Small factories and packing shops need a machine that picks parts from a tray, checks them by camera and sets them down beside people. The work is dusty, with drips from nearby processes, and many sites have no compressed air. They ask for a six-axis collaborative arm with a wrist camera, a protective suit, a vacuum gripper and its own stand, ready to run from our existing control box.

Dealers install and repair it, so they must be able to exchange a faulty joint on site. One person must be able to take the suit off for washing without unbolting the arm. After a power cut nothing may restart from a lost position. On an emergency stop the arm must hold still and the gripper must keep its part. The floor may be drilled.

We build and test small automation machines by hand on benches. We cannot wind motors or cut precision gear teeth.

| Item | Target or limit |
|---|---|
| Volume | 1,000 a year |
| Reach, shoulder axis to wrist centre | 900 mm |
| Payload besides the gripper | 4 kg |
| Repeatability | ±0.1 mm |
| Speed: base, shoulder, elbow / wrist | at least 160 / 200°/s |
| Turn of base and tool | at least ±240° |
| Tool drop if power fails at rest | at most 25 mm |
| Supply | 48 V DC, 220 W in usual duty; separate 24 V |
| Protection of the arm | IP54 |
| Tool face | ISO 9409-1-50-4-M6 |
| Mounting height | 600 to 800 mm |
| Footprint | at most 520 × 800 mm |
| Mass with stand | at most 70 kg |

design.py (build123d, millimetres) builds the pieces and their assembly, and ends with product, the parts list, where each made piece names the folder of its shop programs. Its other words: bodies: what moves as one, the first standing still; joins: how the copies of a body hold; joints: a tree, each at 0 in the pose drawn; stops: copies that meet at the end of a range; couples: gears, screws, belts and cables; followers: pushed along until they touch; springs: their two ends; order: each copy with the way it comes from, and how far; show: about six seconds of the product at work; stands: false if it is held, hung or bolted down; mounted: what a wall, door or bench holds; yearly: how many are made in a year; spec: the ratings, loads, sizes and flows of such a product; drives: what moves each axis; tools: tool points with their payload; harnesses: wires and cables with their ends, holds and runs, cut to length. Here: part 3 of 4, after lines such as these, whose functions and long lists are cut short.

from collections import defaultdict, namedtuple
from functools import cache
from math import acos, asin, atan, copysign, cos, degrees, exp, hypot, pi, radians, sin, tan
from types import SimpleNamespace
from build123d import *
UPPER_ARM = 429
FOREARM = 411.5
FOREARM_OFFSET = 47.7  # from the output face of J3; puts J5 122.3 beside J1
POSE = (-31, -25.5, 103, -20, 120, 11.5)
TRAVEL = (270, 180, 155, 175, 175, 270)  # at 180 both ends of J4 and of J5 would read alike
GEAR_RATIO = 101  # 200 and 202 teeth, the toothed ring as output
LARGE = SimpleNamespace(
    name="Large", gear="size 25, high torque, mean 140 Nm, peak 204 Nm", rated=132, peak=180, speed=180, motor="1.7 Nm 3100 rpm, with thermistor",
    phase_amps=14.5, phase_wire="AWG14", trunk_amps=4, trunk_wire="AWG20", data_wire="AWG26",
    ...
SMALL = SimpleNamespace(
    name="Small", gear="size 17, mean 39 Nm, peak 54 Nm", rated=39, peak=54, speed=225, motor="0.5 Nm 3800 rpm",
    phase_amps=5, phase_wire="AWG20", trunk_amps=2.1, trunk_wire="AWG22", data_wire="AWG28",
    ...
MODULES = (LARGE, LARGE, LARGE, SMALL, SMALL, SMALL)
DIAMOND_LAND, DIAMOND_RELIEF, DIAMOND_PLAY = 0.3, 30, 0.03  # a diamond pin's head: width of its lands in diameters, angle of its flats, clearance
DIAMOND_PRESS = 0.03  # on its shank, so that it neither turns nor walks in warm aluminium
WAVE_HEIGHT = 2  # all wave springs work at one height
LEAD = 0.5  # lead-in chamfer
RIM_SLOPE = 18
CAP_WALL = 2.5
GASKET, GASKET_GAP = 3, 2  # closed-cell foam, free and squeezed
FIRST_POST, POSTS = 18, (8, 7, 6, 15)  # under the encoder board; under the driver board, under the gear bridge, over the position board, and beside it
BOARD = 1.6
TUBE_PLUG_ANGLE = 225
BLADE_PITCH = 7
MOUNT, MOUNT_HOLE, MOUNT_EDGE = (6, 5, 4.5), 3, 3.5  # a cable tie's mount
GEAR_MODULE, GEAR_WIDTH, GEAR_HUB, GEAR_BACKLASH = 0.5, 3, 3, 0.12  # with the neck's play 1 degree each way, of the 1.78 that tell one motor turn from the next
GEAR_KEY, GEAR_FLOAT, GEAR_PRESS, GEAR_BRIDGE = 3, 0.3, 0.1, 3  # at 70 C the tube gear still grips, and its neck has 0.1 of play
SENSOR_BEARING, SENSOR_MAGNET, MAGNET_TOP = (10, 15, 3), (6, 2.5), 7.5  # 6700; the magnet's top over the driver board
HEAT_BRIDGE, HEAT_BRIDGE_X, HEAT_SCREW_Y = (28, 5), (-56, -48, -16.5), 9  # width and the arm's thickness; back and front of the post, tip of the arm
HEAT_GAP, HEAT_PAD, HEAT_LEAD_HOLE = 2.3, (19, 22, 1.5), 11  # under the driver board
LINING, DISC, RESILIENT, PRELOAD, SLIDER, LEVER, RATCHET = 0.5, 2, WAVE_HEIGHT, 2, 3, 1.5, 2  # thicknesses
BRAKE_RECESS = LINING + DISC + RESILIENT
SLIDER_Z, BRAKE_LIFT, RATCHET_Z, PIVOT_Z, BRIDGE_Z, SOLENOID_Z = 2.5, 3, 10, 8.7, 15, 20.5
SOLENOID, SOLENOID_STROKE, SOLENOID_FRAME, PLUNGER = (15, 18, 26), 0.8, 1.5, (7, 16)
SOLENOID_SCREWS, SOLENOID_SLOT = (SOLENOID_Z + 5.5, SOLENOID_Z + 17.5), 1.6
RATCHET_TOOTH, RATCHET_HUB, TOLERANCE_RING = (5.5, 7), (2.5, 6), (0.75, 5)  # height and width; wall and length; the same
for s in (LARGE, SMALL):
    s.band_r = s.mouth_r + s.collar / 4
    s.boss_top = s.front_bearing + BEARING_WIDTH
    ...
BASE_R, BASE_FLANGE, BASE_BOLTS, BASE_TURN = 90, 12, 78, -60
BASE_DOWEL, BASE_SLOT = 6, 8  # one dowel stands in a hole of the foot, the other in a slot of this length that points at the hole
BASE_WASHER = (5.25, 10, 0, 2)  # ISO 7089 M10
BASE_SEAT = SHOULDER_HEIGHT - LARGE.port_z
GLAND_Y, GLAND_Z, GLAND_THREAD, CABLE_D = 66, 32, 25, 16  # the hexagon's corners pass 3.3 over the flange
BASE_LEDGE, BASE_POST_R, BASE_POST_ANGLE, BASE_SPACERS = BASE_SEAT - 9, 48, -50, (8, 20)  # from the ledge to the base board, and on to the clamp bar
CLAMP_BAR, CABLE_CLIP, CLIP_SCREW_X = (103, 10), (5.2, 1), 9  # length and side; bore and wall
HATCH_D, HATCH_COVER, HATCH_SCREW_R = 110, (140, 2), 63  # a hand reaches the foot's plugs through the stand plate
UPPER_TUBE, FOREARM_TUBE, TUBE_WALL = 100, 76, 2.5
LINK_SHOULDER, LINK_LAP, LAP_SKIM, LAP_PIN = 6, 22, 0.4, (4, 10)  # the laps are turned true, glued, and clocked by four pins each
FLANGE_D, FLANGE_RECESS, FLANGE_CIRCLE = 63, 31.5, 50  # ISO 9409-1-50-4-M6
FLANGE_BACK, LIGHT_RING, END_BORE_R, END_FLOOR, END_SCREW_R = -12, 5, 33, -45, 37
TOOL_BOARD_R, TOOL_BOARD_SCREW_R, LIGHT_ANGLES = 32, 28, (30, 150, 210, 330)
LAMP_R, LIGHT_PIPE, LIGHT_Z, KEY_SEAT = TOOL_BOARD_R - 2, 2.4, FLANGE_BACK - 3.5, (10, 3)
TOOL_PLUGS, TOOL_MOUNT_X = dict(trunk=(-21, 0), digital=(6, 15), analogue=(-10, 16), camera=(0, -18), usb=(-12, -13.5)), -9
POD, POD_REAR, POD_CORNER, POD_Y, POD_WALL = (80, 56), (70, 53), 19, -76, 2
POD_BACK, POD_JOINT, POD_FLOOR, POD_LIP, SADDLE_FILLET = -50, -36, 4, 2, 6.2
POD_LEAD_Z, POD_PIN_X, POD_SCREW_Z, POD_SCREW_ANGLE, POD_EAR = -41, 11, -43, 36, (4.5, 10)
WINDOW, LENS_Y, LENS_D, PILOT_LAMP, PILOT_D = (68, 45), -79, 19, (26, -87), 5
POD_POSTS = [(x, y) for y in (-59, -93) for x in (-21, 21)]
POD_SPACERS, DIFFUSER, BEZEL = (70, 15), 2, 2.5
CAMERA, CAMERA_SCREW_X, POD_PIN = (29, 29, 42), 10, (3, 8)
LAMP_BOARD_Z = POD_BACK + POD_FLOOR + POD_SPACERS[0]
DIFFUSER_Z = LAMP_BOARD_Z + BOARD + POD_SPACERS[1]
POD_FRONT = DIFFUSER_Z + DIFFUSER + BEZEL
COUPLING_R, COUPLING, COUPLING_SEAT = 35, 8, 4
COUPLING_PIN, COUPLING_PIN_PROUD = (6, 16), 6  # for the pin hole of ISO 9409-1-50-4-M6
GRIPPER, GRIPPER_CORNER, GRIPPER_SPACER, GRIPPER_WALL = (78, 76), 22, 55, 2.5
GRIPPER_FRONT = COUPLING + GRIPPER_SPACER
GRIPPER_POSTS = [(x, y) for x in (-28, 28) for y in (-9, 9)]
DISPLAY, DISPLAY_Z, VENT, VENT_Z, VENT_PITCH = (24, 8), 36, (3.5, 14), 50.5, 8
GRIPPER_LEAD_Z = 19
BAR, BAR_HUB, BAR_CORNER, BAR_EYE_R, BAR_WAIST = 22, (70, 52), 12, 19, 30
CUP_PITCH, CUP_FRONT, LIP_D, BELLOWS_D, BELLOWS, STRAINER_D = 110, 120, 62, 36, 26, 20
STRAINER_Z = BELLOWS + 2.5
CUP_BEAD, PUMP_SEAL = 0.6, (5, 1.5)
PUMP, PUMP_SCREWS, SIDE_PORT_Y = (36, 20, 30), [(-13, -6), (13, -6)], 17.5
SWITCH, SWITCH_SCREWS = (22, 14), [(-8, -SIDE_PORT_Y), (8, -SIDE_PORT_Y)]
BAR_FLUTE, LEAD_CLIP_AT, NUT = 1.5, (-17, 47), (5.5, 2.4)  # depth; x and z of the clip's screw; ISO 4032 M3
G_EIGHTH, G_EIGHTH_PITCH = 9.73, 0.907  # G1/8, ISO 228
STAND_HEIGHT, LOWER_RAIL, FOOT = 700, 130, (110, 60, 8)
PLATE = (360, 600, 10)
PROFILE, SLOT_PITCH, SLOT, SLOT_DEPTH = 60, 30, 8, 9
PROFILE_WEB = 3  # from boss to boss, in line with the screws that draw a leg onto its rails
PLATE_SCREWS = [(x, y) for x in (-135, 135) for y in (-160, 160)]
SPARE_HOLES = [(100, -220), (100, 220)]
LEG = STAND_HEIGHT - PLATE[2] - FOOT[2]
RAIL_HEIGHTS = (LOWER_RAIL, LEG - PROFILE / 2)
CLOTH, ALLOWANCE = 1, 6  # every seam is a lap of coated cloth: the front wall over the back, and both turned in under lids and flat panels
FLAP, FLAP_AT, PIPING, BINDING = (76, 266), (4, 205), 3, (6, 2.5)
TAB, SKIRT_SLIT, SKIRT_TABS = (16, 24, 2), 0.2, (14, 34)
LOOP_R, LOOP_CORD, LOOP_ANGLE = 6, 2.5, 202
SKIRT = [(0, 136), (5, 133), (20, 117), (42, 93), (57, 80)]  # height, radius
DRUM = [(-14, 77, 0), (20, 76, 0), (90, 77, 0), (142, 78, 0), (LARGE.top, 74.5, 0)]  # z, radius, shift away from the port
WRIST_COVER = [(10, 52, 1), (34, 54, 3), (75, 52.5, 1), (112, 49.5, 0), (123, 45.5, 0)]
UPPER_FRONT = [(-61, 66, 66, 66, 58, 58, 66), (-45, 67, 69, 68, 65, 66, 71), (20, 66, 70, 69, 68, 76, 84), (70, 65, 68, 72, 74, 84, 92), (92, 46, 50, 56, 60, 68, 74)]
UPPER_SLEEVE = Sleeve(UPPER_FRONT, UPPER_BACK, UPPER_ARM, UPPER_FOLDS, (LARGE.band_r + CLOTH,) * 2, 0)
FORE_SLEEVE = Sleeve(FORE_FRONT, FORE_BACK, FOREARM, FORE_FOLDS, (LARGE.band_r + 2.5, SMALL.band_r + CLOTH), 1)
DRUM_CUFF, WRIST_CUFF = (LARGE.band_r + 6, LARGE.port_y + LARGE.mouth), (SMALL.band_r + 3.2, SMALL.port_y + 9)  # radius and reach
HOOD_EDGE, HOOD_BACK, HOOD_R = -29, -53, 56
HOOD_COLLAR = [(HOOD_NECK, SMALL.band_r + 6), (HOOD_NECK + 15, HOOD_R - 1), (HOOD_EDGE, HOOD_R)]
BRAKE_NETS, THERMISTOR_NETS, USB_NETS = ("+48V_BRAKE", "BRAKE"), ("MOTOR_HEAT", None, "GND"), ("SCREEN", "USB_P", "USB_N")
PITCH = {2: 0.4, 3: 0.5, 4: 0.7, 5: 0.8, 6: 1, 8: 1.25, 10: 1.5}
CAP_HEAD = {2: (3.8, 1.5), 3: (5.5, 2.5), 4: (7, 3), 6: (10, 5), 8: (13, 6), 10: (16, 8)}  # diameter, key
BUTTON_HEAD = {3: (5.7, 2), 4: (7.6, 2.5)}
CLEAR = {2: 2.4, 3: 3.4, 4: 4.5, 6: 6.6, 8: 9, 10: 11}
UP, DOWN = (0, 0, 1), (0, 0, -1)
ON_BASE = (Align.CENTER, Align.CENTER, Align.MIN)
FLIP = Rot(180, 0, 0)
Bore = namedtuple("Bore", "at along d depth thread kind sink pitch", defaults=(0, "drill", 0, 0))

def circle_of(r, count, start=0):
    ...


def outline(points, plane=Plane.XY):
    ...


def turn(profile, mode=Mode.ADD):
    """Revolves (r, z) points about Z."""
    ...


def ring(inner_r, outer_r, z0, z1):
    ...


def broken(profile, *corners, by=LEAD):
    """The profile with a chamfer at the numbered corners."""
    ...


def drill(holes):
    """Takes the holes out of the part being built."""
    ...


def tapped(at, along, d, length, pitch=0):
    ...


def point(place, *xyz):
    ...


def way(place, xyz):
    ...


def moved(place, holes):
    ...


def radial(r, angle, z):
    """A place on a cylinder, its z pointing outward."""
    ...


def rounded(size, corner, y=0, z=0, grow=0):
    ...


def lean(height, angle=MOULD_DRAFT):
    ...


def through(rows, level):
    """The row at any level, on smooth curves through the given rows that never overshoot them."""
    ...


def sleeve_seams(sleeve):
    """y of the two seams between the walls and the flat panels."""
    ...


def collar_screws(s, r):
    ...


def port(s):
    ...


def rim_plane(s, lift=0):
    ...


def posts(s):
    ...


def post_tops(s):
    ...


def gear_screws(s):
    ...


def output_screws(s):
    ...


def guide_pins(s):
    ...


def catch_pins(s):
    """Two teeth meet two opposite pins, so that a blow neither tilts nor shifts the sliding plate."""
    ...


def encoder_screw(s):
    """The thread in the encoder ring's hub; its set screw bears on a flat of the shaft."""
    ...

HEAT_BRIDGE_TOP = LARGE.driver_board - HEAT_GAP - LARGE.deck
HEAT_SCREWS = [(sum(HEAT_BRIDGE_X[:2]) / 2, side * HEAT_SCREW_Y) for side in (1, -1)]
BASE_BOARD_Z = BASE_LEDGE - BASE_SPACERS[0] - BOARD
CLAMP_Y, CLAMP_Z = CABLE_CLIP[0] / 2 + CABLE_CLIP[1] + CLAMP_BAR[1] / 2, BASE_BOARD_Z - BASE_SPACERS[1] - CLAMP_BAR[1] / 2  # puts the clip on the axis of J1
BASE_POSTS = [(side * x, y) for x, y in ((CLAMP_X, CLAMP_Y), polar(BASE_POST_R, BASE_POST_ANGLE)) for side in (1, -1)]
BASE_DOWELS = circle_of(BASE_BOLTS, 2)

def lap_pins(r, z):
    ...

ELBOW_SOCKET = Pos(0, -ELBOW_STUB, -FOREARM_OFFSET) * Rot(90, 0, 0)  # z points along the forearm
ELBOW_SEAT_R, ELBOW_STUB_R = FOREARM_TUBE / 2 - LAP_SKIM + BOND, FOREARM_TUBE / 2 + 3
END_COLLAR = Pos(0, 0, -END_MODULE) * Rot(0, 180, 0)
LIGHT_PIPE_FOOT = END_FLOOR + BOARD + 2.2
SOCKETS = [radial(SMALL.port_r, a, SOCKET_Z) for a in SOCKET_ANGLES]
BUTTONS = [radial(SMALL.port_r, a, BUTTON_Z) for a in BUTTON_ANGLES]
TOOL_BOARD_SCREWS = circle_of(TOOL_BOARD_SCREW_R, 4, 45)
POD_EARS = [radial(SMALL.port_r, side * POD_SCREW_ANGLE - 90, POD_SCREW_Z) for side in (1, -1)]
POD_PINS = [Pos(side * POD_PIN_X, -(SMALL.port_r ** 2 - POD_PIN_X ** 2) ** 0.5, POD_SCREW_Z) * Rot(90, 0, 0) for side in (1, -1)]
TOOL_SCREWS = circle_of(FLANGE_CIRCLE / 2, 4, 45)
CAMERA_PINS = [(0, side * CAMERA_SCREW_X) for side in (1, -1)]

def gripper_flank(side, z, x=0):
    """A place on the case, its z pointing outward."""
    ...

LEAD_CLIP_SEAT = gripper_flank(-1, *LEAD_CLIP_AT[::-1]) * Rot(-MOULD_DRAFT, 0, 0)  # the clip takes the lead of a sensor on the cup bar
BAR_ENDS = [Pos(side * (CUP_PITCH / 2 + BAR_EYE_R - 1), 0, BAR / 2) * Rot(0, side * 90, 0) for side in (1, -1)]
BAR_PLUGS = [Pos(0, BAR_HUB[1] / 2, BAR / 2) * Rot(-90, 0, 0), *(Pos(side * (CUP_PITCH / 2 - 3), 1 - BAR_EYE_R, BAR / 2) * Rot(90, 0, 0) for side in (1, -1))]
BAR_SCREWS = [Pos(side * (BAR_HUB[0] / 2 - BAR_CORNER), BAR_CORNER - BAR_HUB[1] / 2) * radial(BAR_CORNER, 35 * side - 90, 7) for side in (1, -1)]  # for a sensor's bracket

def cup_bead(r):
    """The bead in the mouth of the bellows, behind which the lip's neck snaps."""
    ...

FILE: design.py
def make_cup_lip():
    neck, front, seat = BELLOWS_D / 2 - 1.65, CUP_FRONT - GRIPPER_FRONT - BAR, STRAINER_D / 2
    groove = [(seat - CUP_BEAD, STRAINER_Z + 1.3), (seat - CUP_BEAD, STRAINER_Z + 0.5), (seat, STRAINER_Z + 0.5), (seat, STRAINER_Z), (seat - 1.5, STRAINER_Z)]  # holds the strainer
    with BuildPart() as lip:
        turn([(neck - 2.5, BELLOWS - 5), (neck - 1, BELLOWS - 5), (neck, BELLOWS - 3.3), *cup_bead(neck), (BELLOWS_D / 2, BELLOWS), (BELLOWS_D / 2, STRAINER_Z + 0.5), (LIP_D / 2, front - 1), (LIP_D / 2, front),
              (LIP_D / 2 - 1, front), (neck, groove[0][1]), *groove, (seat - 1.5, BELLOWS + 1), (neck - 2.6, BELLOWS + 1)])
    return lip.part


def make_strainer():
    with BuildPart() as strainer:
        with BuildSketch():
            Circle(STRAINER_D / 2)
            with Locations((0, 0), *circle_of(3.4, 6), *circle_of(6.8, 12)):
                Circle(1, mode=Mode.SUBTRACT)
        extrude(amount=0.5)
    return strainer.part


def make_cup_fitting():
    with BuildPart() as fitting:
        turn([(0, -9), (G_EIGHTH / 2, -9), (G_EIGHTH / 2, 0), (9, 0), (9, 3), (0, 3)])
        with BuildSketch(Plane.XY.offset(3)):
            RegularPolygon(2.5, 6, major_radius=False)
        extrude(amount=-12, mode=Mode.SUBTRACT)
    return fitting.part


def make_port_plug():
    with BuildPart() as plug:
        with BuildSketch():
            RegularPolygon(4, 6, major_radius=False)
        extrude(amount=4)
        turn(ring(0, 2.5, -4, 0))
    return plug.part


def make_gallery_plug():
    with BuildPart() as plug:
        turn([(0, -5), (G_EIGHTH / 2, -5), (G_EIGHTH / 2, 0), (7, 0), (6.5, 2.5), (0, 2.5)])
        with BuildSketch(Plane.XY.offset(2.5)):
            RegularPolygon(2.5, 6, major_radius=False)
        extrude(amount=-4, mode=Mode.SUBTRACT)
    return plug.part


PUMP_THREADS, SWITCH_THREADS = ([tapped((x, y, 0), DOWN, 3, 7) for x, y in spots] for spots in (PUMP_SCREWS, SWITCH_SCREWS))


def make_pump():
    """z = 0 is the face on the cup bar, as for the valve and the switch."""
    with BuildPart() as pump:
        extrude(rounded(PUMP, 3), -14)
        with BuildSketch():
            SlotOverall(PUMP[0] - 10, PUMP[1] - 1)
        extrude(amount=-PUMP[2])
        turn(ring(0, 1.5, -5, 0), Mode.SUBTRACT)
        drill(PUMP_THREADS)
    return pump.part


def make_valve():
    with BuildPart() as valve:
        turn([(1, 4), (2.5, 4), (2.5, 0), (4, 0), (4, -4), (7, -4), (7, -PUMP[2]), (0, -PUMP[2]), (0, -2), (1, -2)])
    return valve.part


def make_vacuum_switch():
    """Two screws hold it on its O-ring, with the display toward the case's window."""
    with BuildPart() as switch:
        extrude(rounded(SWITCH, 2, -SIDE_PORT_Y), -PUMP[2])
        drill([*SWITCH_THREADS, Bore((0, -SIDE_PORT_Y, 0), DOWN, 2, 5, kind="flat")])
    return switch.part


def make_grommet():
    with BuildPart() as grommet:
        turn([(2.2, -4), (3.8, -4), (4.8, -GRIPPER_WALL - 0.1), (4.1, -GRIPPER_WALL - 0.1), (4.1, 0), (5.5, 0), (5, 1.5), (2.2, 1.5)])
    return grommet.part


# ======== Stand

PROFILE_BORES = [(x, y) for x in (-SLOT_PITCH / 2, SLOT_PITCH / 2) for y in (-SLOT_PITCH / 2, SLOT_PITCH / 2)]
LEG_SCREWS = [Rot(0, 0, angle) * Pos(PROFILE / 2 - SLOT_DEPTH, across, height + lift) * Rot(0, 90, 0)
              for height in RAIL_HEIGHTS for angle, lift in ((0, -SLOT_PITCH / 2), (90, SLOT_PITCH / 2)) for across in (-SLOT_PITCH / 2, SLOT_PITCH / 2)]
FOOT_SCREWS = [PROFILE_BORES[0], PROFILE_BORES[3]]
LEG_HOLES = ([Bore(point(p, 0, 0, SLOT_DEPTH), way(p, DOWN), d, depth, kind=kind) for d, depth, kind in ((14, SLOT_DEPTH, "flat"), (CLEAR[8], PROFILE + 0.5, "drill")) for p in LEG_SCREWS]
             + [tapped((x, y, 0), UP, 8, 16) for x, y in FOOT_SCREWS])
BASE_PLACE = Rot(0, 0, BASE_TURN)
HATCH_SCREWS = circle_of(HATCH_SCREW_R, 4, BASE_TURN + 22.5)
PLATE_HOLES = (moved(BASE_PLACE, [tapped((x, y, 0), DOWN, 10, PLATE[2] + 3) for x, y in circle_of(BASE_BOLTS, 4, 45)]
                     + [Bore((x, y, 0), DOWN, BASE_DOWEL, PLATE[2] + 1, kind="ream") for x, y in BASE_DOWELS])
               + [Bore((x, y, 0), DOWN, CLEAR[6], PLATE[2] + 1, sink=13.5) for x, y in PLATE_SCREWS] + [Bore((x, y, 0), DOWN, CLEAR[8], PLATE[2] + 1) for x, y in SPARE_HOLES]
               + [tapped((x, y, -PLATE[2]), UP, 4, PLATE[2] + 1.5) for x, y in HATCH_SCREWS])
FOOT_HOLES = [Bore((x, y, 0), UP, CLEAR[8], FOOT[2] + 1, sink=18) for x, y in FOOT_SCREWS]


def profile_section():
    """Outline and voids of the 60 x 60 profile with two 8 mm slots a side."""
    h = PROFILE / 2
    slot = [(h, -SLOT / 2), (h - 2, -SLOT / 2), (h - 2, -SLOT), (h - 5, -SLOT), (h - SLOT_DEPTH, -4.5)]
    slot += [(x, -y) for x, y in slot[::-1]]
    side = [(h, 1.5 - h), *((x, y + middle) for middle in (-SLOT_PITCH / 2, SLOT_PITCH / 2) for x, y in slot), (h, h - 1.5)]
    inner, outer = (SLOT_PITCH - PROFILE_WEB) / 2, (SLOT_PITCH + PROFILE_WEB) / 2
    core = [(9, -9), (inner, -9), (inner, 9)]
    chamber = [(outer, -8.5), (20, -8.5), (24, -5), (h - 2, -5)]
    chamber += [(x, -y) for x, y in chamber[::-1]]
    sides, cores, chambers = ([[(x * c - y * s, x * s + y * c) for x, y in points] for c, s in ((1, 0), (0, 1), (-1, 0), (0, -1))] for points in (side, core, chamber))
    return sum(sides, []), [sum(cores, []), *chambers]


def make_profile(length, holes):
    outside, voids = profile_section()
    with BuildPart() as bar:
        with BuildSketch():
            Polygon(*outside, align=None)
            for void in voids:
                Polygon(*void, align=None, mode=Mode.SUBTRACT)
            with Locations(*PROFILE_BORES):
                Circle(3.4, mode=Mode.SUBTRACT)
        extrude(amount=length)
        drill(holes)
    return bar.part


def rail_holes(length):
    return [tapped((x, y, z), along, 8, 22) for z, along in ((0, UP), (length, DOWN)) for x, y in PROFILE_BORES]


def make_leg():
    return make_profile(LEG, LEG_HOLES)


def make_rail(length):
    return make_profile(length, rail_holes(length))


def make_stand_plate():
    with BuildPart() as plate:
        extrude(rounded(PLATE, 3), -PLATE[2])
        Hole(HATCH_D / 2)
        drill(PLATE_HOLES)
    return plate.part


def make_hatch_cover():
    with BuildPart() as cover:
        Cylinder(HATCH_COVER[0] / 2, HATCH_COVER[1], align=ON_BASE)
        with Locations(*HATCH_SCREWS):
            Hole(CLEAR[4] / 2)
    return cover.part


def make_foot_plate():
    with BuildPart() as plate:
        with BuildSketch():
            with Locations(((FOOT[0] - PROFILE) / 2, 0)):
                RectangleRounded(FOOT[0], FOOT[1], 4)
            with Locations((FOOT[0] - PROFILE / 2 - 22, 0)):  # for a floor anchor
                Circle(6.5, mode=Mode.SUBTRACT)
        extrude(amount=FOOT[2])
        drill(FOOT_HOLES)
    return plate.part


def make_slot_nut():
    with BuildPart() as nut:
        extrude(outline([(-7.5, 0), (-7.5, -2.8), (-4.5, -6), (4.5, -6), (7.5, -2.8), (7.5, 0)], Plane.XZ), 10, both=True)
        Hole(3)
    return nut.part


# ======== Screws, standoffs and pins

def make_screw(standard, d, length):
    with BuildPart() as screw:
        shank = [(0, -length), (0.38 * d, -length), (d / 2, 0.12 * d - length)]
        if standard == "ISO4762":
            (head, key), top = CAP_HEAD[d], d
            turn([*shank, (d / 2, 0), (head / 2, 0), (head / 2, 0.9 * d), (0.45 * head, d), (0, d)])
        elif standard == "ISO7380":
            (head, key), top = BUTTON_HEAD[d], 0.55 * d
            turn([*shank, (d / 2, 0), (head / 2, 0), (head / 2, 0.15 * top), (0.42 * head, 0.6 * top), (0.25 * head, top), (0, top)])
        elif standard == "ISO4026":
            key, top = 0.45 * d, 0
            turn([*shank, (d / 2, 0), (0, 0)])
        else:
            key, top = CAP_HEAD[d][1] - 1, 0
            turn([*shank, (d / 2, -0.62 * d), (1.12 * d, 0), (0, 0)])
        with BuildSketch(Plane.XY.offset(top)):
            RegularPolygon(key / 2, 6, major_radius=False)
        extrude(amount=-0.45 * d, mode=Mode.SUBTRACT)
    return screw.part


def make_nut():
    with BuildPart() as nut:
        with BuildSketch():
            RegularPolygon(NUT[0] / 2, 6, major_radius=False)
        extrude(amount=NUT[1])
        Hole(3 / 2)
    return nut.part


def standoff_sizes(d, length):
    """Length of the stud and depth of the thread."""
    return 4 if length > 60 else 8 if length == POSTS[2] else 6, min(length - 1.5, 3 * d)


def make_standoff(d, length):
    stud, depth = standoff_sizes(d, length)
    with BuildPart() as post:
        with BuildSketch():
            RegularPolygon(CAP_HEAD[d][0] / 2, 6, major_radius=False)
        extrude(amount=length)
        turn(ring(0, d / 2, -stud, 0))
        turn(ring(0, d / 2, length - depth, length), Mode.SUBTRACT)
    return post.part


def make_diamond_pin(d, length, proud=None):
    """Its relieved head starts at z = 0 and ends just under its host's face. It is pressed in with the lands square to the line
    to the spigot or dowel that centres the mating piece, so it clocks that piece and leaves their distance free."""
    r, shank, land, head = (d - DIAMOND_PLAY) / 2, (d + DIAMOND_PRESS) / 2, DIAMOND_LAND * d, (proud or length / 2) + LEAD
    waist = land / 2 + lean((r ** 2 - land ** 2 / 4) ** 0.5, DIAMOND_RELIEF)
    tip = waist / tan(radians(DIAMOND_RELIEF))
    with BuildPart() as pin:
        turn(broken([(0, 0), (r, 0), (r, head), (shank, head), (shank, length), (0, length)], 1, 4))
        with BuildSketch():
            Circle(d)
            Polygon((waist, 0), (0, tip), (-waist, 0), (0, -tip), align=None, mode=Mode.SUBTRACT)
        extrude(amount=head, mode=Mode.SUBTRACT)
    return pin.part


# ======== Where the copies go, and in which order

# Every thread in the arm and the gripper takes thread locker, which is not listed as a join
LINKS = ("base", "shoulder", "upper arm", "forearm", "wrist 1", "wrist 2", "tool")
PLACES, BODIES = defaultdict(list), defaultdict(list, {link: [] for link in LINKS})
ORDER, JOINS, JOINTS, DRIVES, COUPLES, FOLLOWERS, STOPS, SPRINGS, HARNESSES = ([] for _ in range(9))
FASTENERS = {}

SCREW_NAMES = {"ISO4762": "Cap screw", "ISO7380": "Button screw", "ISO10642": "Countersunk screw"}

# The frames of each module's housing and of its output
TABLE = Pos(0, 0, STAND_HEIGHT)
BASE = TABLE * BASE_PLACE
O1 = BASE * Pos(0, 0, BASE_SEAT)
H1 = TABLE * Pos(0, 0, BASE_SEAT) * Rot(0, 0, POSE[0])
O2 = H1 * port(LARGE)
H2 = O2 * Rot(0, 0, 180 + POSE[1])
H3 = H2 * Pos(0, UPPER_ARM, 0) * Rot(0, 0, 180)
O3 = H3 * Rot(0, 0, POSE[2])
H4 = O3 * Pos(0, -FOREARM, SMALL.port_z - FOREARM_OFFSET) * Rot(0, 180, 0)
O4 = H4 * Rot(0, 0, 180 - POSE[3])
H5 = O4 * port(SMALL).inverse()
O5 = H5 * Rot(0, 0, 180 + POSE[4])
H6 = O5 * port(SMALL).inverse()
O6 = H6 * Rot(0, 0, -POSE[5])
TOOL = O6 * END_COLLAR.inverse()
HOUSINGS, OUTPUTS = (H1, H2, H3, H4, H5, H6), (O1, O2, O3, O4, O5, O6)
UPPER_ARM_PLACE = H2 * Pos(0, 0, LARGE.port_z) * Rot(-90, 0, 180)
FOREARM_PLACE = O3 * Pos(0, 0, -FOREARM_OFFSET) * Rot(90, 0, 0)
BAR_PLACE = TOOL * Pos(0, 0, GRIPPER_FRONT)


def copy(name, body, place):
    PLACES[name].append(place)
    BODIES[body].append(f"{name}-{len(PLACES[name])}")
    return BODIES[body][-1]


def step(steps, names, frame, source, travel):
    steps.append({"put": list(names), "from": way(frame, source), "travel": travel})


def put(steps, name, body, place, source=UP, travel=160, **joins):
    """Places one copy, which comes from `source` in its own frame; each keyword joins it to other copies."""
    placed = copy(name, body, place)
    step(steps, [placed], place, source, travel)
    for how, others in joins.items():
        JOINS.extend([placed, other, how] for other in ([others] if isinstance(others, str) else others))
    return placed


def put_all(steps, name, body, places, travel):
    """Places copies that each come down their own z; those that share a direction go in one step."""
    batches = defaultdict(list)
    for place in places:
        batches[tuple(round(v, 6) + 0 for v in way(place, UP))].append(copy(name, body, place))
    steps += [{"put": names, "from": source, "travel": travel} for source, names in batches.items()]
    return [n for names in batches.values() for n in names]


def put_group(steps, name, inner, frame, source, travel):
    steps.append({"group": name, "steps": inner})
    step(steps, ["@" + name], frame, source, travel)


def screws(steps, standard, d, length, body, places, room=100):
    name = f"{SCREW_NAMES[standard]} M{d}x{length}"
    FASTENERS[name] = {"bought": f"{standard} M{d}x{length}"}
    return put_all(steps, name, body, places, length + room)


def standoffs(steps, d, length, body, places):
    name, (stud, depth) = f"Standoff M{d}x{length}", standoff_sizes(d, length)
    FASTENERS[name] = {"bought": f"hexagon standoff M{d} x {length}, male-female", "material": "brass C360", "finish": "nickel",
                       "threads": [male(d, PITCH[d], -stud), {"male": False, "d": d, "pitch": PITCH[d], "from": (0, 0, length), "to": (0, 0, length - depth)}]}
    return put_all(steps, name, body, places, 100)


def dowel(steps, d, length, body, place, source, host):
    name = f"Dowel {d}x{length}"
    FASTENERS[name] = {"bought": f"ISO2338 {d}x{length}"}
    return put(steps, name, body, place, source, 30, press=host)


def diamond_pin(steps, d, length, body, place, source, host):
    name = f"Diamond pin {d}x{length}"
    FASTENERS[name] = {"bought": f"diamond locating pin {d} x {length}, shank {d + DIAMOND_PRESS:g}, head {d - DIAMOND_PLAY:g}, hardened and ground", "material": "tool steel O1", "finish": "steel"}
    return put(steps, name, body, place, source, 30, press=host)


def pin_pair(steps, d, length, body, places, host):
    """A dowel and a diamond pin, each pressed in by half. A place's z points into the host, and its x along the line of the two."""
    for pin, place in zip((dowel, diamond_pin), places):
        pin(steps, d, length, body, place * Pos(0, 0, -length / 2), DOWN, host)


def male(d, pitch, end):
    return {"male": True, "d": d, "pitch": pitch, "from": (0, 0, 0), "to": (0, 0, end)}


def female(holes):
    return [{"male": False, "d": h.d, "pitch": PITCH[h.d], "from": h.at, "to": Vector(h.at) + Vector(h.along) * h.thread} for h in holes]


def at(frame, spots, z, turned=Location()):
    return [frame * Pos(x, y, z) * turned for x, y in spots]


def joint(name, kind, on, moves, frame, axis=UP, **more):
    JOINTS.append({"name": name, "type": kind, "on": on, "moves": moves, "at": frame.position, "axis": way(frame, axis), **more})


def collar_dowels(steps, s, body, frame, host):
    for place in at(frame, circle_of(s.dowel_r, 2), -s.collar / 2):
        diamond_pin(steps, s.screw, s.collar, body, place, DOWN, host)


def close_collar(steps, s, body, frame):
    screws(steps, "ISO7380", s.screw, s.collar_screw, body, [frame * p for p in collar_screws(s, s.port_r)], 30)


def fit_stand():
    x, y = (PLATE[0] - PROFILE) / 2, (PLATE[1] - PROFILE) / 2
    legs = [Pos(sx * x, sy * y, FOOT[2]) * Rot(0, 0, 90 * k) for k, (sx, sy) in enumerate(((1, 1), (-1, 1), (-1, -1), (1, -1)))]
    for leg in legs:
        steps = []
        put(steps, "Leg", "base", leg)
        put(steps, "Foot plate", "base", leg * Pos(0, 0, -FOOT[2]), DOWN)
        screws(steps, "ISO10642", 8, 20, "base", at(leg, FOOT_SCREWS, -FOOT[2], FLIP))
        put_group(ORDER, f"leg {len(PLACES['Leg'])}", steps, leg, UP, 100)
    for height in RAIL_HEIGHTS:
        for side in (1, -1):
            put(ORDER, "Short rail", "base", Pos(PROFILE / 2 - x, side * y, FOOT[2] + height) * Rot(0, 90, 0), (0, side, 0))
            steps, rail = [], Pos(side * x, y - PROFILE / 2, FOOT[2] + height) * Rot(90, 0, 0)
            if height == RAIL_HEIGHTS[0]:
                put(ORDER, "Long rail", "base", rail, (side, 0, 0))
                continue
            put(steps, "Long rail", "base", rail)
            for nut_x, nut_y in (p for p in PLATE_SCREWS if p[0] * side > 0):
                put(steps, "Slot nut", "base", TABLE * Pos(nut_x, nut_y, -PLATE[2] - 2), (0, nut_y / abs(nut_y), 0))
            put_group(ORDER, f"top rail {len(PLACES['Long rail'])}", steps, rail, (side, 0, 0), 100)
    screws(ORDER, "ISO4762", 8, 70, "base", [leg * p for leg in legs for p in LEG_SCREWS])
    plate = put(ORDER, "Stand plate", "base", TABLE)
    screws(ORDER, "ISO10642", 6, 18, "base", at(TABLE, PLATE_SCREWS, 0))
    base, steps = BASE, []
    for place in at(base, BASE_DOWELS, -PLATE[2]):
        dowel(ORDER, BASE_DOWEL, 16, "base", place, UP, plate)
    put(steps, "Base foot", "base", base)
    put(steps, "Cable gland", "base", base * Pos(0, -GLAND_Y, GLAND_Z) * Rot(90, 0, 0))
    standoffs(steps, 3, BASE_SPACERS[0], "base", at(base, BASE_POSTS, BASE_LEDGE, FLIP))
    put(steps, "Base board", "base", base * Pos(0, 0, BASE_BOARD_Z + BOARD) * FLIP, travel=60)
    standoffs(steps, 3, BASE_SPACERS[1], "base", at(base, BASE_POSTS[:2], BASE_BOARD_Z, FLIP))
    screws(steps, "ISO4762", 3, 6, "base", at(base, BASE_POSTS[2:], BASE_BOARD_Z, FLIP))
    put_group(ORDER, "foot", steps, base, UP, 50)
    put_all(ORDER, "Washer M10", "base", at(base, circle_of(BASE_BOLTS, 4, 45), BASE_FLANGE), 100)
    screws(ORDER, "ISO4762", 10, 25, "base", at(base, circle_of(BASE_BOLTS, 4, 45), BASE_FLANGE + BASE_WASHER[3]))


def close_foot():
    """From below, through the hatch: J1's trunk is clamped on the axis and plugged into the base board."""
    steps, clamp = [], BASE * Pos(0, 0, CLAMP_Z)
    put(steps, "Clamp bar", "base", clamp * Pos(0, CLAMP_Y))
    put(steps, "Cable clip", "base", clamp, (0, -1, 0), 20)
    screws(steps, "ISO7380", 3, 8, "base", [clamp * Pos(CLIP_SCREW_X, CABLE_CLIP[0] / 2 - CABLE_CLIP[1]) * Rot(90, 0, 0)])
    put_group(ORDER, "trunk clamp", steps, BASE, DOWN, 60)
    screws(ORDER, "ISO4762", 3, 16, "base", at(BASE, BASE_POSTS[:2], CLAMP_Z - CLAMP_BAR[1] / 2, FLIP))
    put(ORDER, "Hatch cover", "base", TABLE * Pos(0, 0, -PLATE[2] - HATCH_COVER[1]), DOWN, 60)
    screws(ORDER, "ISO7380", 4, 10, "base", at(TABLE, HATCH_SCREWS, -PLATE[2] - HATCH_COVER[1], FLIP))


def fit_gear(steps, axis, s, h, o, body, output, housing):
    """Motor and strain wave gear, both from the mouth of the housing. Both ball bearings are pressed onto the shaft
    by their inner rings, and then slide into their seats: the rear one with retaining compound, the front one free on its wave washer."""
    size, rotor, gear, plate_steps = s.name, f"{axis} rotor", [], []
    stator = put(steps, f"{size} stator", body, h, DOWN, glue=housing)
    bearing = lambda carrier, z: [copy(f"{size} bearing outer ring", carrier, h * Pos(0, 0, z)), copy(f"{size} bearing inner ring", rotor, h * Pos(0, 0, z))]
    rear, front = bearing(body, s.rear_bearing), bearing(output, s.front_bearing)
    shaft = put(gear, f"{size} input shaft", rotor, h, press=[rear[1], front[1]])
    step(gear, rear, h, UP, 100)
    plate = put(plate_steps, f"{size} bearing plate", body, h, glue=rear[0])
    put(plate_steps, f"{size} shaft seal", body, h * Pos(0, 0, s.gear_top - s.seal_w), press=plate)
    put_group(gear, f"{axis} bearing plate", plate_steps, h, UP, 100)
    magnets = put(gear, f"{size} rotor", rotor, h, glue=shaft)
    put(gear, f"{size} plate O-ring", body, h * Pos(0, 0, s.brim_top + 0.4 * s.cord), DOWN)
    flexspline = put(gear, f"{size} flexspline", body, h, DOWN)
    cam = put(gear, f"{size} wave generator", rotor, h, DOWN, press=shaft)
    step(gear, front, h, DOWN, 40)
    step(gear, [copy(f"{size} roller bearing outer ring", body, h), copy(f"{size} roller bearing inner ring", output, o)], h, DOWN, 60)
    put_group(steps, f"{axis} gear", gear, h, DOWN, 160)
    screws(steps, "ISO4762", s.screw, s.gear_screw, body, at(h, gear_screws(s), s.ring_top + 1, FLIP))
    joint(rotor, "hinge", body, rotor, h)
    # The gear passes on 77% of the motor's torque; the peak is the driver's current limit
    DRIVES.append({"joint": axis, "by": [stator, magnets], "rated": s.rated, "peak": s.peak, "speed": s.speed, "brake": True})
    return stator, shaft, cam, flexspline


def fit_output(steps, axis, s, h, o, output, cam, flexspline):
    """The toothed ring and the output flange close the gear only after the brake's ratchet is pressed on:
    until then a hollow anvil reaches the input shaft's front end through the mouth, and keeps that force off the ball bearings."""
    size, flange_steps = s.name, []
    spline = put(steps, f"{size} circular spline", output, o, DOWN)
    flange = put(flange_steps, f"{size} output flange", output, o)
    tube = put(flange_steps, f"{size} cable tube", output, h, press=flange)
    put(flange_steps, f"{size} wave washer", output, o * Pos(0, 0, s.front_bearing - WAVE_HEIGHT))
    put(flange_steps, f"{size} flange O-ring", output, o * Pos(0, 0, s.collar - 0.4 * s.cord))
    collar_dowels(flange_steps, s, output, o, flange)
    put_group(steps, f"{axis} output", flange_steps, h, DOWN, 170)
    screws(steps, "ISO4762", s.screw, s.output_screw, output, at(o, output_screws(s), s.output_seat, FLIP))
    COUPLES.append({"follows": f"{axis} rotor", "drive": axis, "ratio": GEAR_RATIO if axis in ("J3", "J5") else -GEAR_RATIO, "between": [cam, flexspline if axis in ("J1", "J2") else spline], "unit": True})
    return tube


def fit_brake(steps, axis, s, h, body, shaft, housing):
    """Drawn released: the solenoid holds the lever down, and the lever the sliding plate. Without current the catch pins
    rise into the ratchet, and the disc brakes between lining and resilient plate. It slips before the gear's teeth would.
    If they catch at full speed, the ratchet gives some 15 degrees on its tolerance ring while the disc comes up to speed. That takes up
    the rotor's 3 J, and leaves the hardened pins the ratchet's own 0.32 J: 4.5 kN each, 2.5 over the plate. That bends a pin's foot with 530 MPa
    (it yields at 600) and the sliding plate with 690 MPa (1100), and presses a tooth's hollow flank with 2.1 GPa (2.7 at 50 HRC)."""
    size, deck, unit, slider_steps, wheel_steps = s.name, h * Pos(0, 0, s.deck), [], [], []
    clutch, slider, lever_body, rod = (f"{axis} brake {name}" for name in ("disc", "slide", "lever", "solenoid"))
    put(steps, f"{size} brake lining", body, deck * Pos(0, 0, -BRAKE_RECESS), glue=housing)
    disc = put(unit, f"{size} brake disc", clutch, deck * Pos(0, 0, -DISC - RESILIENT))
    washer = put(unit, f"{size} resilient plate", body, deck * Pos(0, 0, -RESILIENT))
    plate = put(unit, f"{size} preload plate", body, deck)
    feet = at(deck, guide_pins(s), -RESILIENT)
    for spring, foot in zip(put_all(unit, "Brake spring", clutch, feet, 60), feet):
        SPRINGS.append({"copy": spring, "from": [clutch, foot.position], "to": [slider, point(foot, 0, 0, RESILIENT + SLIDER_Z)]})
    sliding = put(slider_steps, f"{size} sliding plate", slider, deck * Pos(0, 0, SLIDER_Z))
    JOINS.extend([pin, sliding, "stake"] for pin in put_all(slider_steps, "Catch pin", slider, at(deck, catch_pins(s), SLIDER_Z + SLIDER), 30))
    put_group(unit, slider, slider_steps, h, UP, 60)
    JOINS.extend([pin, disc, "stake"] for pin in put_all(unit, "Guide pin", clutch, feet, 60))
    lever = put(unit, f"{size} brake lever", lever_body, deck)
    for side in (1, -1):
        put(unit, "Pivot pin", body, deck * Pos(side * (s.lever_x - 0.2), -s.pivot_y, PIVOT_Z) * Rot(0, side * 90, 0), travel=30, stake=plate)
    put_group(steps, f"{axis} brake", unit, h, UP, 100)
    standoffs(steps, 3, FIRST_POST, body, at(deck, posts(s), PRELOAD))
    ratchet = put(wheel_steps, f"{size} ratchet", f"{axis} rotor", h * Pos(0, 0, s.ratchet_seat))
    put(wheel_steps, f"{size} tolerance ring", f"{axis} rotor", h * Pos(0, 0, s.ratchet_seat + RATCHET_HUB[1] - TOLERANCE_RING[1] - 0.1), press=[ratchet, shaft])
    put_group(steps, f"{axis} ratchet", wheel_steps, h, UP, 100)
    put(steps, f"{size} circlip", f"{axis} rotor", deck * Pos(0, 0, RATCHET_Z + RATCHET), snap=shaft)
    put(steps, f"{size} encoder disc", f"{axis} rotor", h)  # before the solenoid, which overhangs it
    put(steps, "Set screw M2x4", f"{axis} rotor", h * Pos(0, s.flat + 4, encoder_screw(s).at[2]) * Rot(-90, 0, 0), travel=80)
    post = deck * Pos(0, -s.solenoid_y, 0)
    solenoid, plunger = copy("Solenoid", body, post), copy("Solenoid plunger", rod, post)
    step(steps, [solenoid, plunger], h, UP, 60)
    screws(steps, "ISO4762", 2, 4, body, [post * Pos(0, -SOLENOID[1] / 2 - PRELOAD, z) * Rot(90, 0, 0) for z in SOLENOID_SCREWS])
    joint(rod, "slide", body, rod, post, range=[0, SOLENOID_STROKE], holds_by="load")  # its coil holds it out against the springs
    joint(lever_body, "hinge", body, lever_body, deck * Pos(0, -s.pivot_y, PIVOT_Z), (1, 0, 0), range=[0, degrees(BRAKE_LIFT / s.pivot_y)])
    joint(clutch, "hinge", body, clutch, deck, holds_by=[washer, disc])
    joint(slider, "slide", clutch, slider, deck, range=[0, BRAKE_LIFT])
    STOPS.extend({"joint": rod, "at": end, "between": [plunger, solenoid]} for end in (0, SOLENOID_STROKE))
    FOLLOWERS.extend([{"joint": lever_body, "between": [lever, plunger], "toward": 1}, {"joint": slider, "between": [sliding, lever], "toward": 1}])
    return solenoid


def fit_boards(steps, axis, s, h, body, output, tube):
    size, idler, lower, middle, gearing, upper = s.name, f"{axis} sensor gear", [], [], [], []
    top, deck = s.driver_board + BOARD, h * Pos(0, 0, s.deck)
    encoder = put(lower, f"{size} encoder board", body, h * Pos(0, 0, s.encoder_board))
    put(lower, "Stacking header", body, h * Pos(s.header_x, 0, s.encoder_board + BOARD), solder=encoder)
    put_group(steps, f"{axis} encoder board", lower, h, UP, 80)
    standoffs(steps, 3, POSTS[0], body, at(h, posts(s), s.encoder_board + BOARD))
    if s is LARGE:
        sink = put(steps, "Heat bridge", body, deck)
        screws(steps, "ISO4762", 3, 30, body, at(deck, HEAT_SCREWS, HEAT_BRIDGE_TOP - 3.3))
        put(steps, "Heat pad", body, deck * Pos(HEAT_BRIDGE_X[2] - HEAT_PAD[0] / 2, s.blades[1], HEAT_BRIDGE_TOP), glue=sink)
    driver = put(middle, f"{'Elbow' if axis == 'J3' else size} driver board", body, h * Pos(0, 0, s.driver_board))
    put(middle, "Board socket", body, h * Pos(s.header_x, 0, top), solder=driver)
    blades = put(middle, "Blade terminals", body, h * Pos(*s.blades, top), solder=driver)
    port_mount = put(middle, "Tie mount", body, h * Pos(0, s.board_flat - MOUNT_EDGE, top), snap=driver)
    put_group(steps, f"{axis} driver board", middle, h, UP, 80)
    pinion = put(steps, f"{size} tube gear", output, h * Pos(0, 0, top + GEAR_HUB), press=tube)
    standoffs(steps, 3, POSTS[1], body, at(h, posts(s)[:2], top))
    spindle = h * Pos(s.gear_centres, 0, top)
    rings = [copy(f"Sensor bearing {which} ring", carrier, spindle * Pos(0, 0, POSTS[1] - GEAR_FLOAT)) for which, carrier in (("outer", body), ("inner", idler))]
    put(gearing, f"{size} gear bridge", body, h * Pos(0, 0, top + POSTS[1]), glue=rings[0])
    step(gearing, rings, h, DOWN, 30)
    wheel = put(gearing, f"{size} sensor gear", idler, spindle * Pos(0, 0, GEAR_HUB) * Rot(0, 0, 180 / s.teeth), DOWN, 30, glue=rings[1])
    put(gearing, "Sensor magnet", idler, spindle * Pos(0, 0, MAGNET_TOP - SENSOR_MAGNET[1]), glue=wheel)
    put_group(steps, f"{axis} gear bridge", gearing, h, UP, 80)
    position = put(upper, f"{size} position board", body, h * Pos(0, 0, s.position_board))
    put(upper, "Board socket", body, h * Pos(s.header_x, 0, s.position_board + BOARD), solder=position)
    mount = put(upper, "Tie mount", body, h * Rot(0, 0, TUBE_PLUG_ANGLE) * Pos(s.tie_r, 0, s.tube_mouth), snap=position)
    put_group(steps, f"{axis} position board", upper, h, UP, 80)
    standoffs(steps, 3, POSTS[2], body, at(h, posts(s)[:2], s.position_board + BOARD))
    standoffs(steps, 3, POSTS[3], body, at(h, posts(s)[2:], top))
    joint(idler, "hinge", body, idler, spindle)
    COUPLES.append({"follows": idler, "drive": axis, "ratio": -1 if axis in ("J3", "J5") else 1, "between": [wheel, pinion]})
    return dict(driver=driver, position=position, blades=blades, mount=mount, port_mount=port_mount)


def fit_module(k):
    """Builds the module of one axis aside. J1 and J2 stand on their outputs; the others carry the next link on theirs."""
    axis, s, h, o, steps = f"J{k + 1}", MODULES[k], HOUSINGS[k], OUTPUTS[k], []
    body, output = (LINKS[k + 1], LINKS[k]) if k < 2 else (LINKS[k], LINKS[k + 1])
    joint(axis, "hinge", LINKS[k], LINKS[k + 1], h, DOWN if axis in ("J4", "J6") else UP, range=[-TRAVEL[k] - POSE[k], TRAVEL[k] - POSE[k]])  # the controller's limits
    housing = put(steps, f"{s.name} housing", body, h)
    stator, shaft, cam, flexspline = fit_gear(steps, axis, s, h, o, body, output, housing)
    solenoid = fit_brake(steps, axis, s, h, body, shaft, housing)
    tube = fit_output(steps, axis, s, h, o, output, cam, flexspline)
    boards = fit_boards(steps, axis, s, h, body, output, tube)
    put(steps, f"{s.name} foam ring", body, h * Pos(0, 0, s.mouth - (GASKET + GASKET_GAP) / 2), DOWN)
    slide_ring = put(steps, f"{s.name} slide ring", body, h, DOWN)
    band = put(steps, f"{s.name} gap band", body, h, DOWN, press=[housing, slide_ring])
    put_group(ORDER, axis, steps, h, UP if k < 2 else (0, -1, 0), 40)
    close_collar(ORDER, s, output if k < 2 else body, o if k < 2 else h * port(s))
    return SimpleNamespace(axis=axis, s=s, h=h, body=body, stator=stator, solenoid=solenoid, band=band, **boards)


def pin_lap(steps, body, frame, r, z, host):
    for place in lap_pins(r - 0.1, z):
        dowel(steps, *LAP_PIN, body, frame * place * Pos(0, 0, -LAP_PIN[1]), UP, host)


def fit_link_flange(steps, s, body, place, tube, tube_d):
    flange = put(steps, f"{s.name} link flange", body, place, DOWN, glue=tube)
    pin_lap(steps, body, place, tube_d / 2, s.collar + LINK_SHOULDER + LINK_LAP / 2, [flange, tube])
    collar_dowels(steps, s, body, place, flange)


def fit_upper_arm():
    steps = []
    tube = put(steps, "Upper arm tube", "upper arm", H2 * port(LARGE) * Pos(0, 0, LARGE.collar + LINK_SHOULDER))
    for h in (H2, H3):
        fit_link_flange(steps, LARGE, "upper arm", h * port(LARGE), tube, UPPER_TUBE)
    put_group(ORDER, "upper arm tube", steps, H2, (0, 1, 0), 40)
    close_collar(ORDER, LARGE, "upper arm", H2 * port(LARGE))


def fit_forearm():
    steps = []
    elbow = put(steps, "Elbow", "forearm", O3)
    tube = put(steps, "Forearm tube", "forearm", O3 * ELBOW_SOCKET * Pos(0, 0, -LINK_LAP), glue=elbow)
    pin_lap(steps, "forearm", O3 * ELBOW_SOCKET, ELBOW_STUB_R, -LINK_LAP / 2, [elbow, tube])
    fit_link_flange(steps, SMALL, "forearm", H4 * port(SMALL), tube, FOREARM_TUBE)
    put_group(ORDER, "forearm tube", steps, O3, DOWN, 40)
    close_collar(ORDER, LARGE, "forearm", O3)


def pod_steps():
    steps, lid, floor = [], [], POD_BACK + POD_FLOOR
    tray = put(steps, "Camera tray", "tool", TOOL)
    pin_pair(steps, *POD_PIN, "tool", at(TOOL * Pos(0, LENS_Y), CAMERA_PINS, floor, FLIP * Rot(0, 0, 90)), tray)
    put(steps, "Camera", "tool", TOOL * Pos(0, LENS_Y, floor))
    screws(steps, "ISO7380", 3, 8, "tool", at(TOOL, [(CAMERA_SCREW_X, LENS_Y), (-CAMERA_SCREW_X, LENS_Y)], POD_BACK, FLIP))
    standoffs(steps, 3, POD_SPACERS[0], "tool", at(TOOL, POD_POSTS, floor))
    shell = put(steps, "Camera shell", "tool", TOOL * Pos(0, POD_Y, POD_JOINT), glue=tray)
    put(steps, "Lamp board", "tool", TOOL * Pos(0, 0, LAMP_BOARD_Z))
    standoffs(steps, 3, POD_SPACERS[1], "tool", at(TOOL, POD_POSTS, LAMP_BOARD_Z + BOARD))
    diffuser = put(lid, "Diffuser", "tool", TOOL * Pos(0, 0, DIFFUSER_Z))
    put(lid, "Lens window", "tool", TOOL * Pos(0, LENS_Y, DIFFUSER_Z), glue=diffuser)
    put(lid, "Pilot window", "tool", TOOL * Pos(*PILOT_LAMP, DIFFUSER_Z), glue=diffuser)
    put_group(steps, "camera face", lid, TOOL, UP, 40)
    put(steps, "Bezel", "tool", TOOL * Pos(0, POD_Y, DIFFUSER_Z + DIFFUSER), glue=[shell, diffuser])  # on a sealing tape that peels off
    put_all(steps, "Bezel screw", "tool", at(TOOL, POD_POSTS[:2], POD_FRONT), 40)
    return steps


def fit_end_module():
    steps = []
    body = put(steps, "End module", "tool", TOOL)
    board = put(steps, "Tool board", "tool", TOOL * Pos(0, 0, END_FLOOR))
    mount = put(steps, "Tie mount", "tool", TOOL * Pos(TOOL_MOUNT_X, 0, END_FLOOR + BOARD), snap=board)
    screws(steps, "ISO7380", 3, 8, "tool", at(TOOL, TOOL_BOARD_SCREWS, END_FLOOR + BOARD))
    for angle in LIGHT_ANGLES:
        frame = TOOL * Rot(0, 0, angle)
        pipe = copy("Light pipe", "tool", frame * Pos(LAMP_R, 0, LIGHT_PIPE_FOOT) * Rot(90, 0, 0))
        steps.append({"put": [pipe], "path": [way(frame, (-8.5, 0, 0)), way(frame, (0, 0, 40))]})
        JOINS.append([pipe, body, "glue"])
    for name, place in zip(("Digital socket", "Analogue socket"), SOCKETS):
        put(steps, name, "tool", TOOL * place)
    for place in BUTTONS:
        put(steps, "Teaching key", "tool", TOOL * place, press=body)
    pin_pair(steps, *POD_PIN, "tool", [TOOL * place * FLIP for place in POD_PINS], body)
    put_group(steps, "camera pod", pod_steps(), TOOL, (0, -1, 0), 40)
    screws(steps, "ISO4762", 4, 12, "tool", [TOOL * p * Pos(0, 0, POD_EAR[0]) for p in POD_EARS], 60)
    put_group(ORDER, "end module", steps, TOOL, UP, 40)
    close_collar(ORDER, SMALL, "tool", O6)
    put(ORDER, "Light ring", "tool", TOOL, glue=body)
    put(ORDER, "Tool flange", "tool", TOOL)
    screws(ORDER, "ISO4762", 4, 10, "tool", at(TOOL, circle_of(END_SCREW_R, 6), -9.5))
    return mount


def fit_cap(m):
    put(ORDER, f"{m.s.name} gasket", m.body, m.h * rim_plane(m.s).location, (0, sin(radians(RIM_SLOPE)), cos(radians(RIM_SLOPE))), 60)
    put(ORDER, f"{m.s.name} cap", m.body, m.h, travel=60)
    screws(ORDER, "ISO4762", 3, 6, m.body, [m.h * Pos(x, y, z + CAP_WALL) for (x, y), z in zip(posts(m.s), post_tops(m.s))])


def fit_gripper():
    """The gripper is built, closed and tested aside, and goes onto the flange as one."""
    gripper, steps, shell = [], [], []
    coupling = put(gripper, "Coupling plate", "tool", TOOL)
    diamond_pin(gripper, *COUPLING_PIN, "tool", TOOL * Pos(0, FLANGE_CIRCLE / 2, -COUPLING_PIN_PROUD) * Rot(0, 0, 90), UP, coupling)
    standoffs(gripper, 4, GRIPPER_SPACER, "tool", at(TOOL, GRIPPER_POSTS, COUPLING))
    put(steps, "Cup bar", "tool", BAR_PLACE)
    put_all(steps, "Gallery plug", "tool", [BAR_PLACE * p for p in BAR_ENDS], 30)
    put_all(steps, "Port plug", "tool", [BAR_PLACE * p for p in BAR_PLUGS], 30)
    screws(steps, "ISO4762", 4, 6, "tool", [BAR_PLACE * p for p in BAR_SCREWS], 30)
    put(steps, "Release valve", "tool", BAR_PLACE * Pos(0, SIDE_PORT_Y, 0), DOWN)
    for unit, y in (("Vacuum pump", 0), ("Vacuum switch", -SIDE_PORT_Y)):
        put(steps, "Pump O-ring", "tool", BAR_PLACE * Pos(0, y, 0.4 * PUMP_SEAL[1]), DOWN)
        put(steps, unit, "tool", BAR_PLACE, DOWN)
    screws(steps, "ISO4762", 3, 25, "tool", at(BAR_PLACE, PUMP_SCREWS + SWITCH_SCREWS, BAR - 3))
    case = put(shell, "Gripper case", "tool", TOOL)
    put(shell, "Display window", "tool", TOOL * gripper_flank(-1, DISPLAY_Z) * Pos(0, 0, -2.2), travel=20, glue=case)
    put(shell, "Grommet", "tool", TOOL * gripper_flank(1, GRIPPER_LEAD_Z), travel=20, snap=case)
    seat, (bore, wall) = TOOL * LEAD_CLIP_SEAT, CABLE_CLIP
    put(shell, "Cable clip", "tool", seat * Pos(-CLIP_SCREW_X, 0, bore / 2 + wall) * Rot(-90, 0, 0), (0, -1, 0), 20)
    put(shell, "Clip screw", "tool", seat * Pos(0, 0, 2 * wall), travel=20)
    shell.append({"put": [copy("Nut M3", "tool", seat * Pos(0, 0, -GRIPPER_WALL) * FLIP * Rot(0, 0, 90))], "path": [way(seat, (0, 0, -15)), way(TOOL, (0, 0, -GRIPPER_FRONT))]})
    put_group(gripper, "gripper case", shell, TOOL, UP, 80)
    put_group(gripper, "cup bar", steps, TOOL, UP, 60)
    put_all(gripper, "Cup bar screw", "tool", at(BAR_PLACE, GRIPPER_POSTS, BAR - 4), 125)
    FASTENERS["Cap screw M4x6"]["finish"] = "stainless steel"
    for cup in at(BAR_PLACE, circle_of(CUP_PITCH / 2, 2), BAR):
        bellows = put(gripper, "Cup bellows", "tool", cup)
        put(gripper, "Cup fitting", "tool", cup * Pos(0, 0, 2.2))
        lip = put(gripper, "Cup lip", "tool", cup, snap=bellows)
        put(gripper, "Strainer", "tool", cup * Pos(0, 0, STRAINER_Z), snap=lip)
    put_group(ORDER, "gripper", gripper, TOOL, UP, 80)
    screws(ORDER, "ISO4762", 6, 12, "tool", at(TOOL, TOOL_SCREWS, COUPLING_SEAT))


def close_tab(body, frame, angle, rows, z, cloth, lap=0):
    """A hook-and-loop tab across an opening in a wall of revolution."""
    slope = through(rows, z + 0.5)[0] - through(rows, z - 0.5)[0]
    put(ORDER, "Closing tab", body, frame * radial(through(rows, z)[0] + lap - 0.1, angle, z) * Rot(0, degrees(atan(slope)), 0), travel=20, sew=cloth)


def dress(name, body, place):
    back = put(ORDER, f"{name} back", body, place, (-1, 0, 0), 100)
    return put(ORDER, f"{name} front", body, place, (1, 0, 0), 100, sew=back), back


def wrap(name, body, place, **joins):
    """For a piece of the suit that opens, goes round the arm and is closed there."""
    placed = put([], name, body, place, **joins)
    ORDER.append({"put": [placed], "in_place": "opened"})
    return placed


def fit_cuff(m):
    return wrap(f"{m.s.name} cuff", m.body, m.h, tie=m.band)


def fit_sleeve(name, body, place, sleeve, modules):
    zipped = sleeve.zipped
    cuffs, walls, seams, out = [fit_cuff(m) for m in modules], dress(name, body, place), sleeve_seams(sleeve), 2 * zipped - 1
    frames = [place * Pos(0, y + k * CLOTH, 0) * Rot(90, 0, 0) for k, y in enumerate(seams)]
    put(ORDER, f"{name} outer panel", body, frames[1 - zipped], (0, 0, out), 60, sew=walls)
    panel = wrap(f"{name} inner panel", body, frames[zipped], sew=[*walls, *cuffs])
    wrap("Zip", body, place * Pos(0, seams[zipped], (sleeve.holes[0] + sleeve.length - sleeve.holes[1]) / 2) * Rot(-90 * out, 0, 0), sew=panel)
    return walls[0], panel


def fit_wrist_cover(m):
    """The cuff joins the two halves. With the zip and the cuff's ends undone the cover lies open from mouth to mouth, and comes off sideways."""
    band, halves, lids = fit_cuff(m), [], []
    for name, side in (("front", 1), ("back", -1)):
        halves.append(put(ORDER, f"Wrist cover {name}", m.body, m.h, (side, 0, 0), 100, sew=band))
        lids.append(put(ORDER, "Wrist cover lid", m.body, m.h * Pos(0, 0, WRIST_COVER[-1][0]) * Rot(0, 0, 90 - 90 * side), travel=40, sew=halves[-1]))
    wrap("Wrist zip", m.body, m.h, sew=halves + lids)
    return halves

def fit_suit(modules):
    # Each section is sewn on the bench and closed on the arm; here its panels go on one by one
    skirt = wrap("Skirt", "base", BASE, rests="Stand plate-1")
    for z in SKIRT_TABS:
        close_tab("base", BASE, 180, SKIRT, z, skirt)
    wall, panel = fit_sleeve("Upper sleeve", "upper arm", UPPER_ARM_PLACE, UPPER_SLEEVE, modules[1:3])
    put(ORDER, "Zip flap", "upper arm", UPPER_ARM_PLACE * Pos(FLAP_AT[0], UPPER_FRONT[0][0], FLAP_AT[1]) * Rot(90, 0, 0), (1, 0, 0), 120, sew=panel)
    put(ORDER, "Piping", "upper arm", UPPER_ARM_PLACE, (1, 0, 0), 40, sew=wall)
    drum = dress("Drum", "shoulder", H1)
    put(ORDER, "Drum lid", "shoulder", H1 * Pos(0, 0, DRUM[-1][0]), travel=40, sew=drum, rests="Large cap-1")
    wrap("Drum binding", "shoulder", H1 * Pos(0, DRUM_CUFF[1], LARGE.port_z) * Rot(90, 0, 0), sew=drum)
    wrap("Drum welt", "shoulder", H1, sew=drum)
    close_tab("shoulder", H1, 90, DRUM, 0, drum[0], CLOTH)
    wall, _ = fit_sleeve("Forearm sleeve", "forearm", FOREARM_PLACE, FORE_SLEEVE, modules[3:4])
    for name in ("Cross welt", "Long welt"):
        put(ORDER, name, "forearm", FOREARM_PLACE, (1, 0, 0), 40, sew=wall)
    covers = [fit_wrist_cover(m) for m in modules[4:]]
    put(ORDER, "Pull loop", "wrist 2", O5 * radial(WRIST_CUFF[0], LOOP_ANGLE, 1), travel=20, sew=covers[1][1])
    sleeve = dress("Camera sleeve", "tool", TOOL)
    for turned in (Pos(0, 0, -ALLOWANCE), Rot(0, 180, 0)):
        put(ORDER, "Hood edging", "tool", TOOL * Pos(0, 0, HOOD_EDGE) * turned, (1, 0, 0), 60)
    hood = dress("Hood", "tool", TOOL)
    JOINS.extend([a, b, "sew"] for a, b in zip(hood * 2, (*sleeve, "Hood edging-1", "Hood edging-2")))
    close_tab("tool", TOOL, 90, HOOD_COLLAR[1:], HOOD_EDGE - TAB[0] / 2 - 3, hood[0], CLOTH)
    put(ORDER, "Camera edging", "tool", TOOL * Pos(0, POD_Y, POD_FRONT + CLOTH), sew=sleeve)


fit_stand()
ARM = [fit_module(0)]
close_foot()
ARM.append(fit_module(1))
fit_upper_arm()
ARM.append(fit_module(2))
fit_forearm()
ARM += [fit_module(k) for k in (3, 4, 5)]
TOOL_MOUNT = fit_end_module()
for module in ARM:
    fit_cap(module)
fit_gripper()
fit_suit(ARM)


# ======== Wiring

# Rails, from the control box through the base cable and from driver board to driver board, with one return on three contacts:
#   48 V for motors and brakes (220 W usual, 1300 W for a moment), on three contacts. The box fuses it with 12 A slow and takes the braking energy;
#     J3's board fuses the wrist's share with 6.3 A slow, for contacts of 9 A together; each board fuses its brake with 0.75 A.
#   24 V for logic and tool, fused in the box with 2.5 A. Each driver board makes 12 V 0.5 A for its gates and 3.3 V 0.5 A for its logic from either rail;
#     the tool board makes 5 V 1 A and 3.3 V, and passes 24 V to the sockets through an electronic fuse that limits at 1.5 A. The analogue socket
#     has a resetting fuse of its own behind that (holds 0.2 A, trips at 0.4), and each digital output a switch that limits its current and shuts off when hot.
#   PE runs with them, and meets the foot, each housing and the end module at a plated screw hole of its board; the links' pins and screws carry it on.
# Each joint: the motor on the driver board's bridge, by three leads with flags; the brake on its low-side switch, chopped to hold, by a two-pole plug;
#   both encoders on its SPI port, by the stacking header; thermistors at the bridge and, in J1 to J3, in the winding; the driver stores which turn J1 and J6 are in.
# EtherCAT enters each board at its port A and leaves at B. J1 and J2 are entered through the hollow shaft, the others through the side port.
# Tool: camera and lamp on 5 V, by the camera lead. The camera's USB comes from an isolated, equalised port of the box on a screened pair in the base cable, and goes on
#   as two micro-coaxial lines in each trunk, plugged at the base board, at each position board and at the tool board; their screens carry no return current.
#   The gripper has its pump on DO0, release valve on DO1 and vacuum switch on DI0, by the gripper lead.
# Stop: at the button on the control box's hand controller the drives slow down, the catch pins rise, and each loaded joint is lowered onto them; then the contactors of the 48 V open.
#   After a power cut the drivers brake the motors through their windings until the pins catch.
#   The 24 V stays on, so the gripper keeps its hold and the encoders are still read.

COLOURS = {"GND": "black", "+24V": "brown", "PE": "green-yellow", "MOTOR_HEAT": "white", "SCREEN": "black",
           "TXP": "yellow", "TXN": "orange", "RXP": "white", "RXN": "blue", "USB_P": "green", "USB_N": "grey", "LAMP_ON": "yellow", "AI": "white",
           "DI0": "white", "DI1": "orange", "DI2": "yellow", "DO0": "green", "DO1": "blue", "DO2": "violet", "U": "brown", "V": "black", "W": "grey", "BRAKE": "blue"}
TRUNK_LENGTHS = (200, 215, 430, 600, 180, 180, 160)  # between the holds: from the clip in the foot, from each module to the next, to the tool board
JACKET_Y = -46
CAMERA_LINE = 0.81  # its screen is served, as a braid would not bear the twist; the two lines of a trunk are cut to one length
BUNDLE_R = {LARGE.name: 2.55, SMALL.name: 2.2}


def spot(frame, place, **ways):
    return {"at": point(frame, *place), **{key: way(frame, towards) for key, towards in ways.items()}}


def wires(nets, start, end, size, amps, first=1):
    return [[net, f"{start}.{k}", f"{end}.{k}", f"{size} {COLOURS.get(net, 'red')}", amps] for k, net in enumerate(nets, first) if net]


def harness(name, after, ends, runs, conductors, **more):
    HARNESSES.append({"name": name, "after": after, "ends": ends, "runs": runs, "wires": conductors, **more})


def wire_module(m):
    s, h, top = m.s, m.h, m.s.driver_board + BOARD
    harness(f"{m.axis} motor", m.band,
            {"motor": {"on": m.stator, "by": "lead", "pitch": s.lead_pitch, **spot(h, (-s.lead_r, 0, s.stack[1] + s.winding), out=UP, row=(0, 1, 0))},
             "bridge": {"on": m.blades, "by": "flag", "pitch": BLADE_PITCH, **spot(h, (*s.blades, top + 6), out=(-1, 0, 0), row=(0, 1, 0))}},
            [["motor", s.lengths["motor"], point(h, -s.lead_way, 0, s.deck), point(h, -s.lead_way, 0, s.encoder_board), "bridge"]], wires("UVW", "motor", "bridge", f"{s.phase_wire} PTFE", s.phase_amps))
    harness(f"{m.axis} brake", m.band,
            {"coil": {"on": m.solenoid, "by": "lead", "pitch": 1.2, **spot(h, (4, -s.solenoid_y, s.deck + SOLENOID_Z + SOLENOID[2]), out=UP, row=(0, 1, 0))},
             "switch": {"board": m.driver, "ref": "J3"}},
            [["coil", s.lengths["brake"], "switch"]], wires(BRAKE_NETS, "coil", "switch", "AWG28 PTFE", 0.5))
    if s is LARGE:
        harness(f"{m.axis} thermistor", m.band,
                {"winding": {"on": m.stator, "by": "lead", "pitch": 0.5, **spot(h, (-1.7 - s.lead_r, 0, s.stack[1] + s.winding), out=UP, row=(0, 1, 0))}, "input": {"board": m.driver, "ref": "J6"}},
                [["winding", s.lengths["thermistor"], point(h, -2 - s.lead_r, -3.5, s.encoder_board), point(h, -2 - s.lead_r, -4, top), "input"]], wires(THERMISTOR_NETS, "winding", "input", "AWG30 PTFE", 0.01))


def coax_ends(board, refs, frame, leaving):
    return [{"board": board, "ref": ref, "exit": way(frame, leaving), "keyed": "by its colour"} for ref in refs]
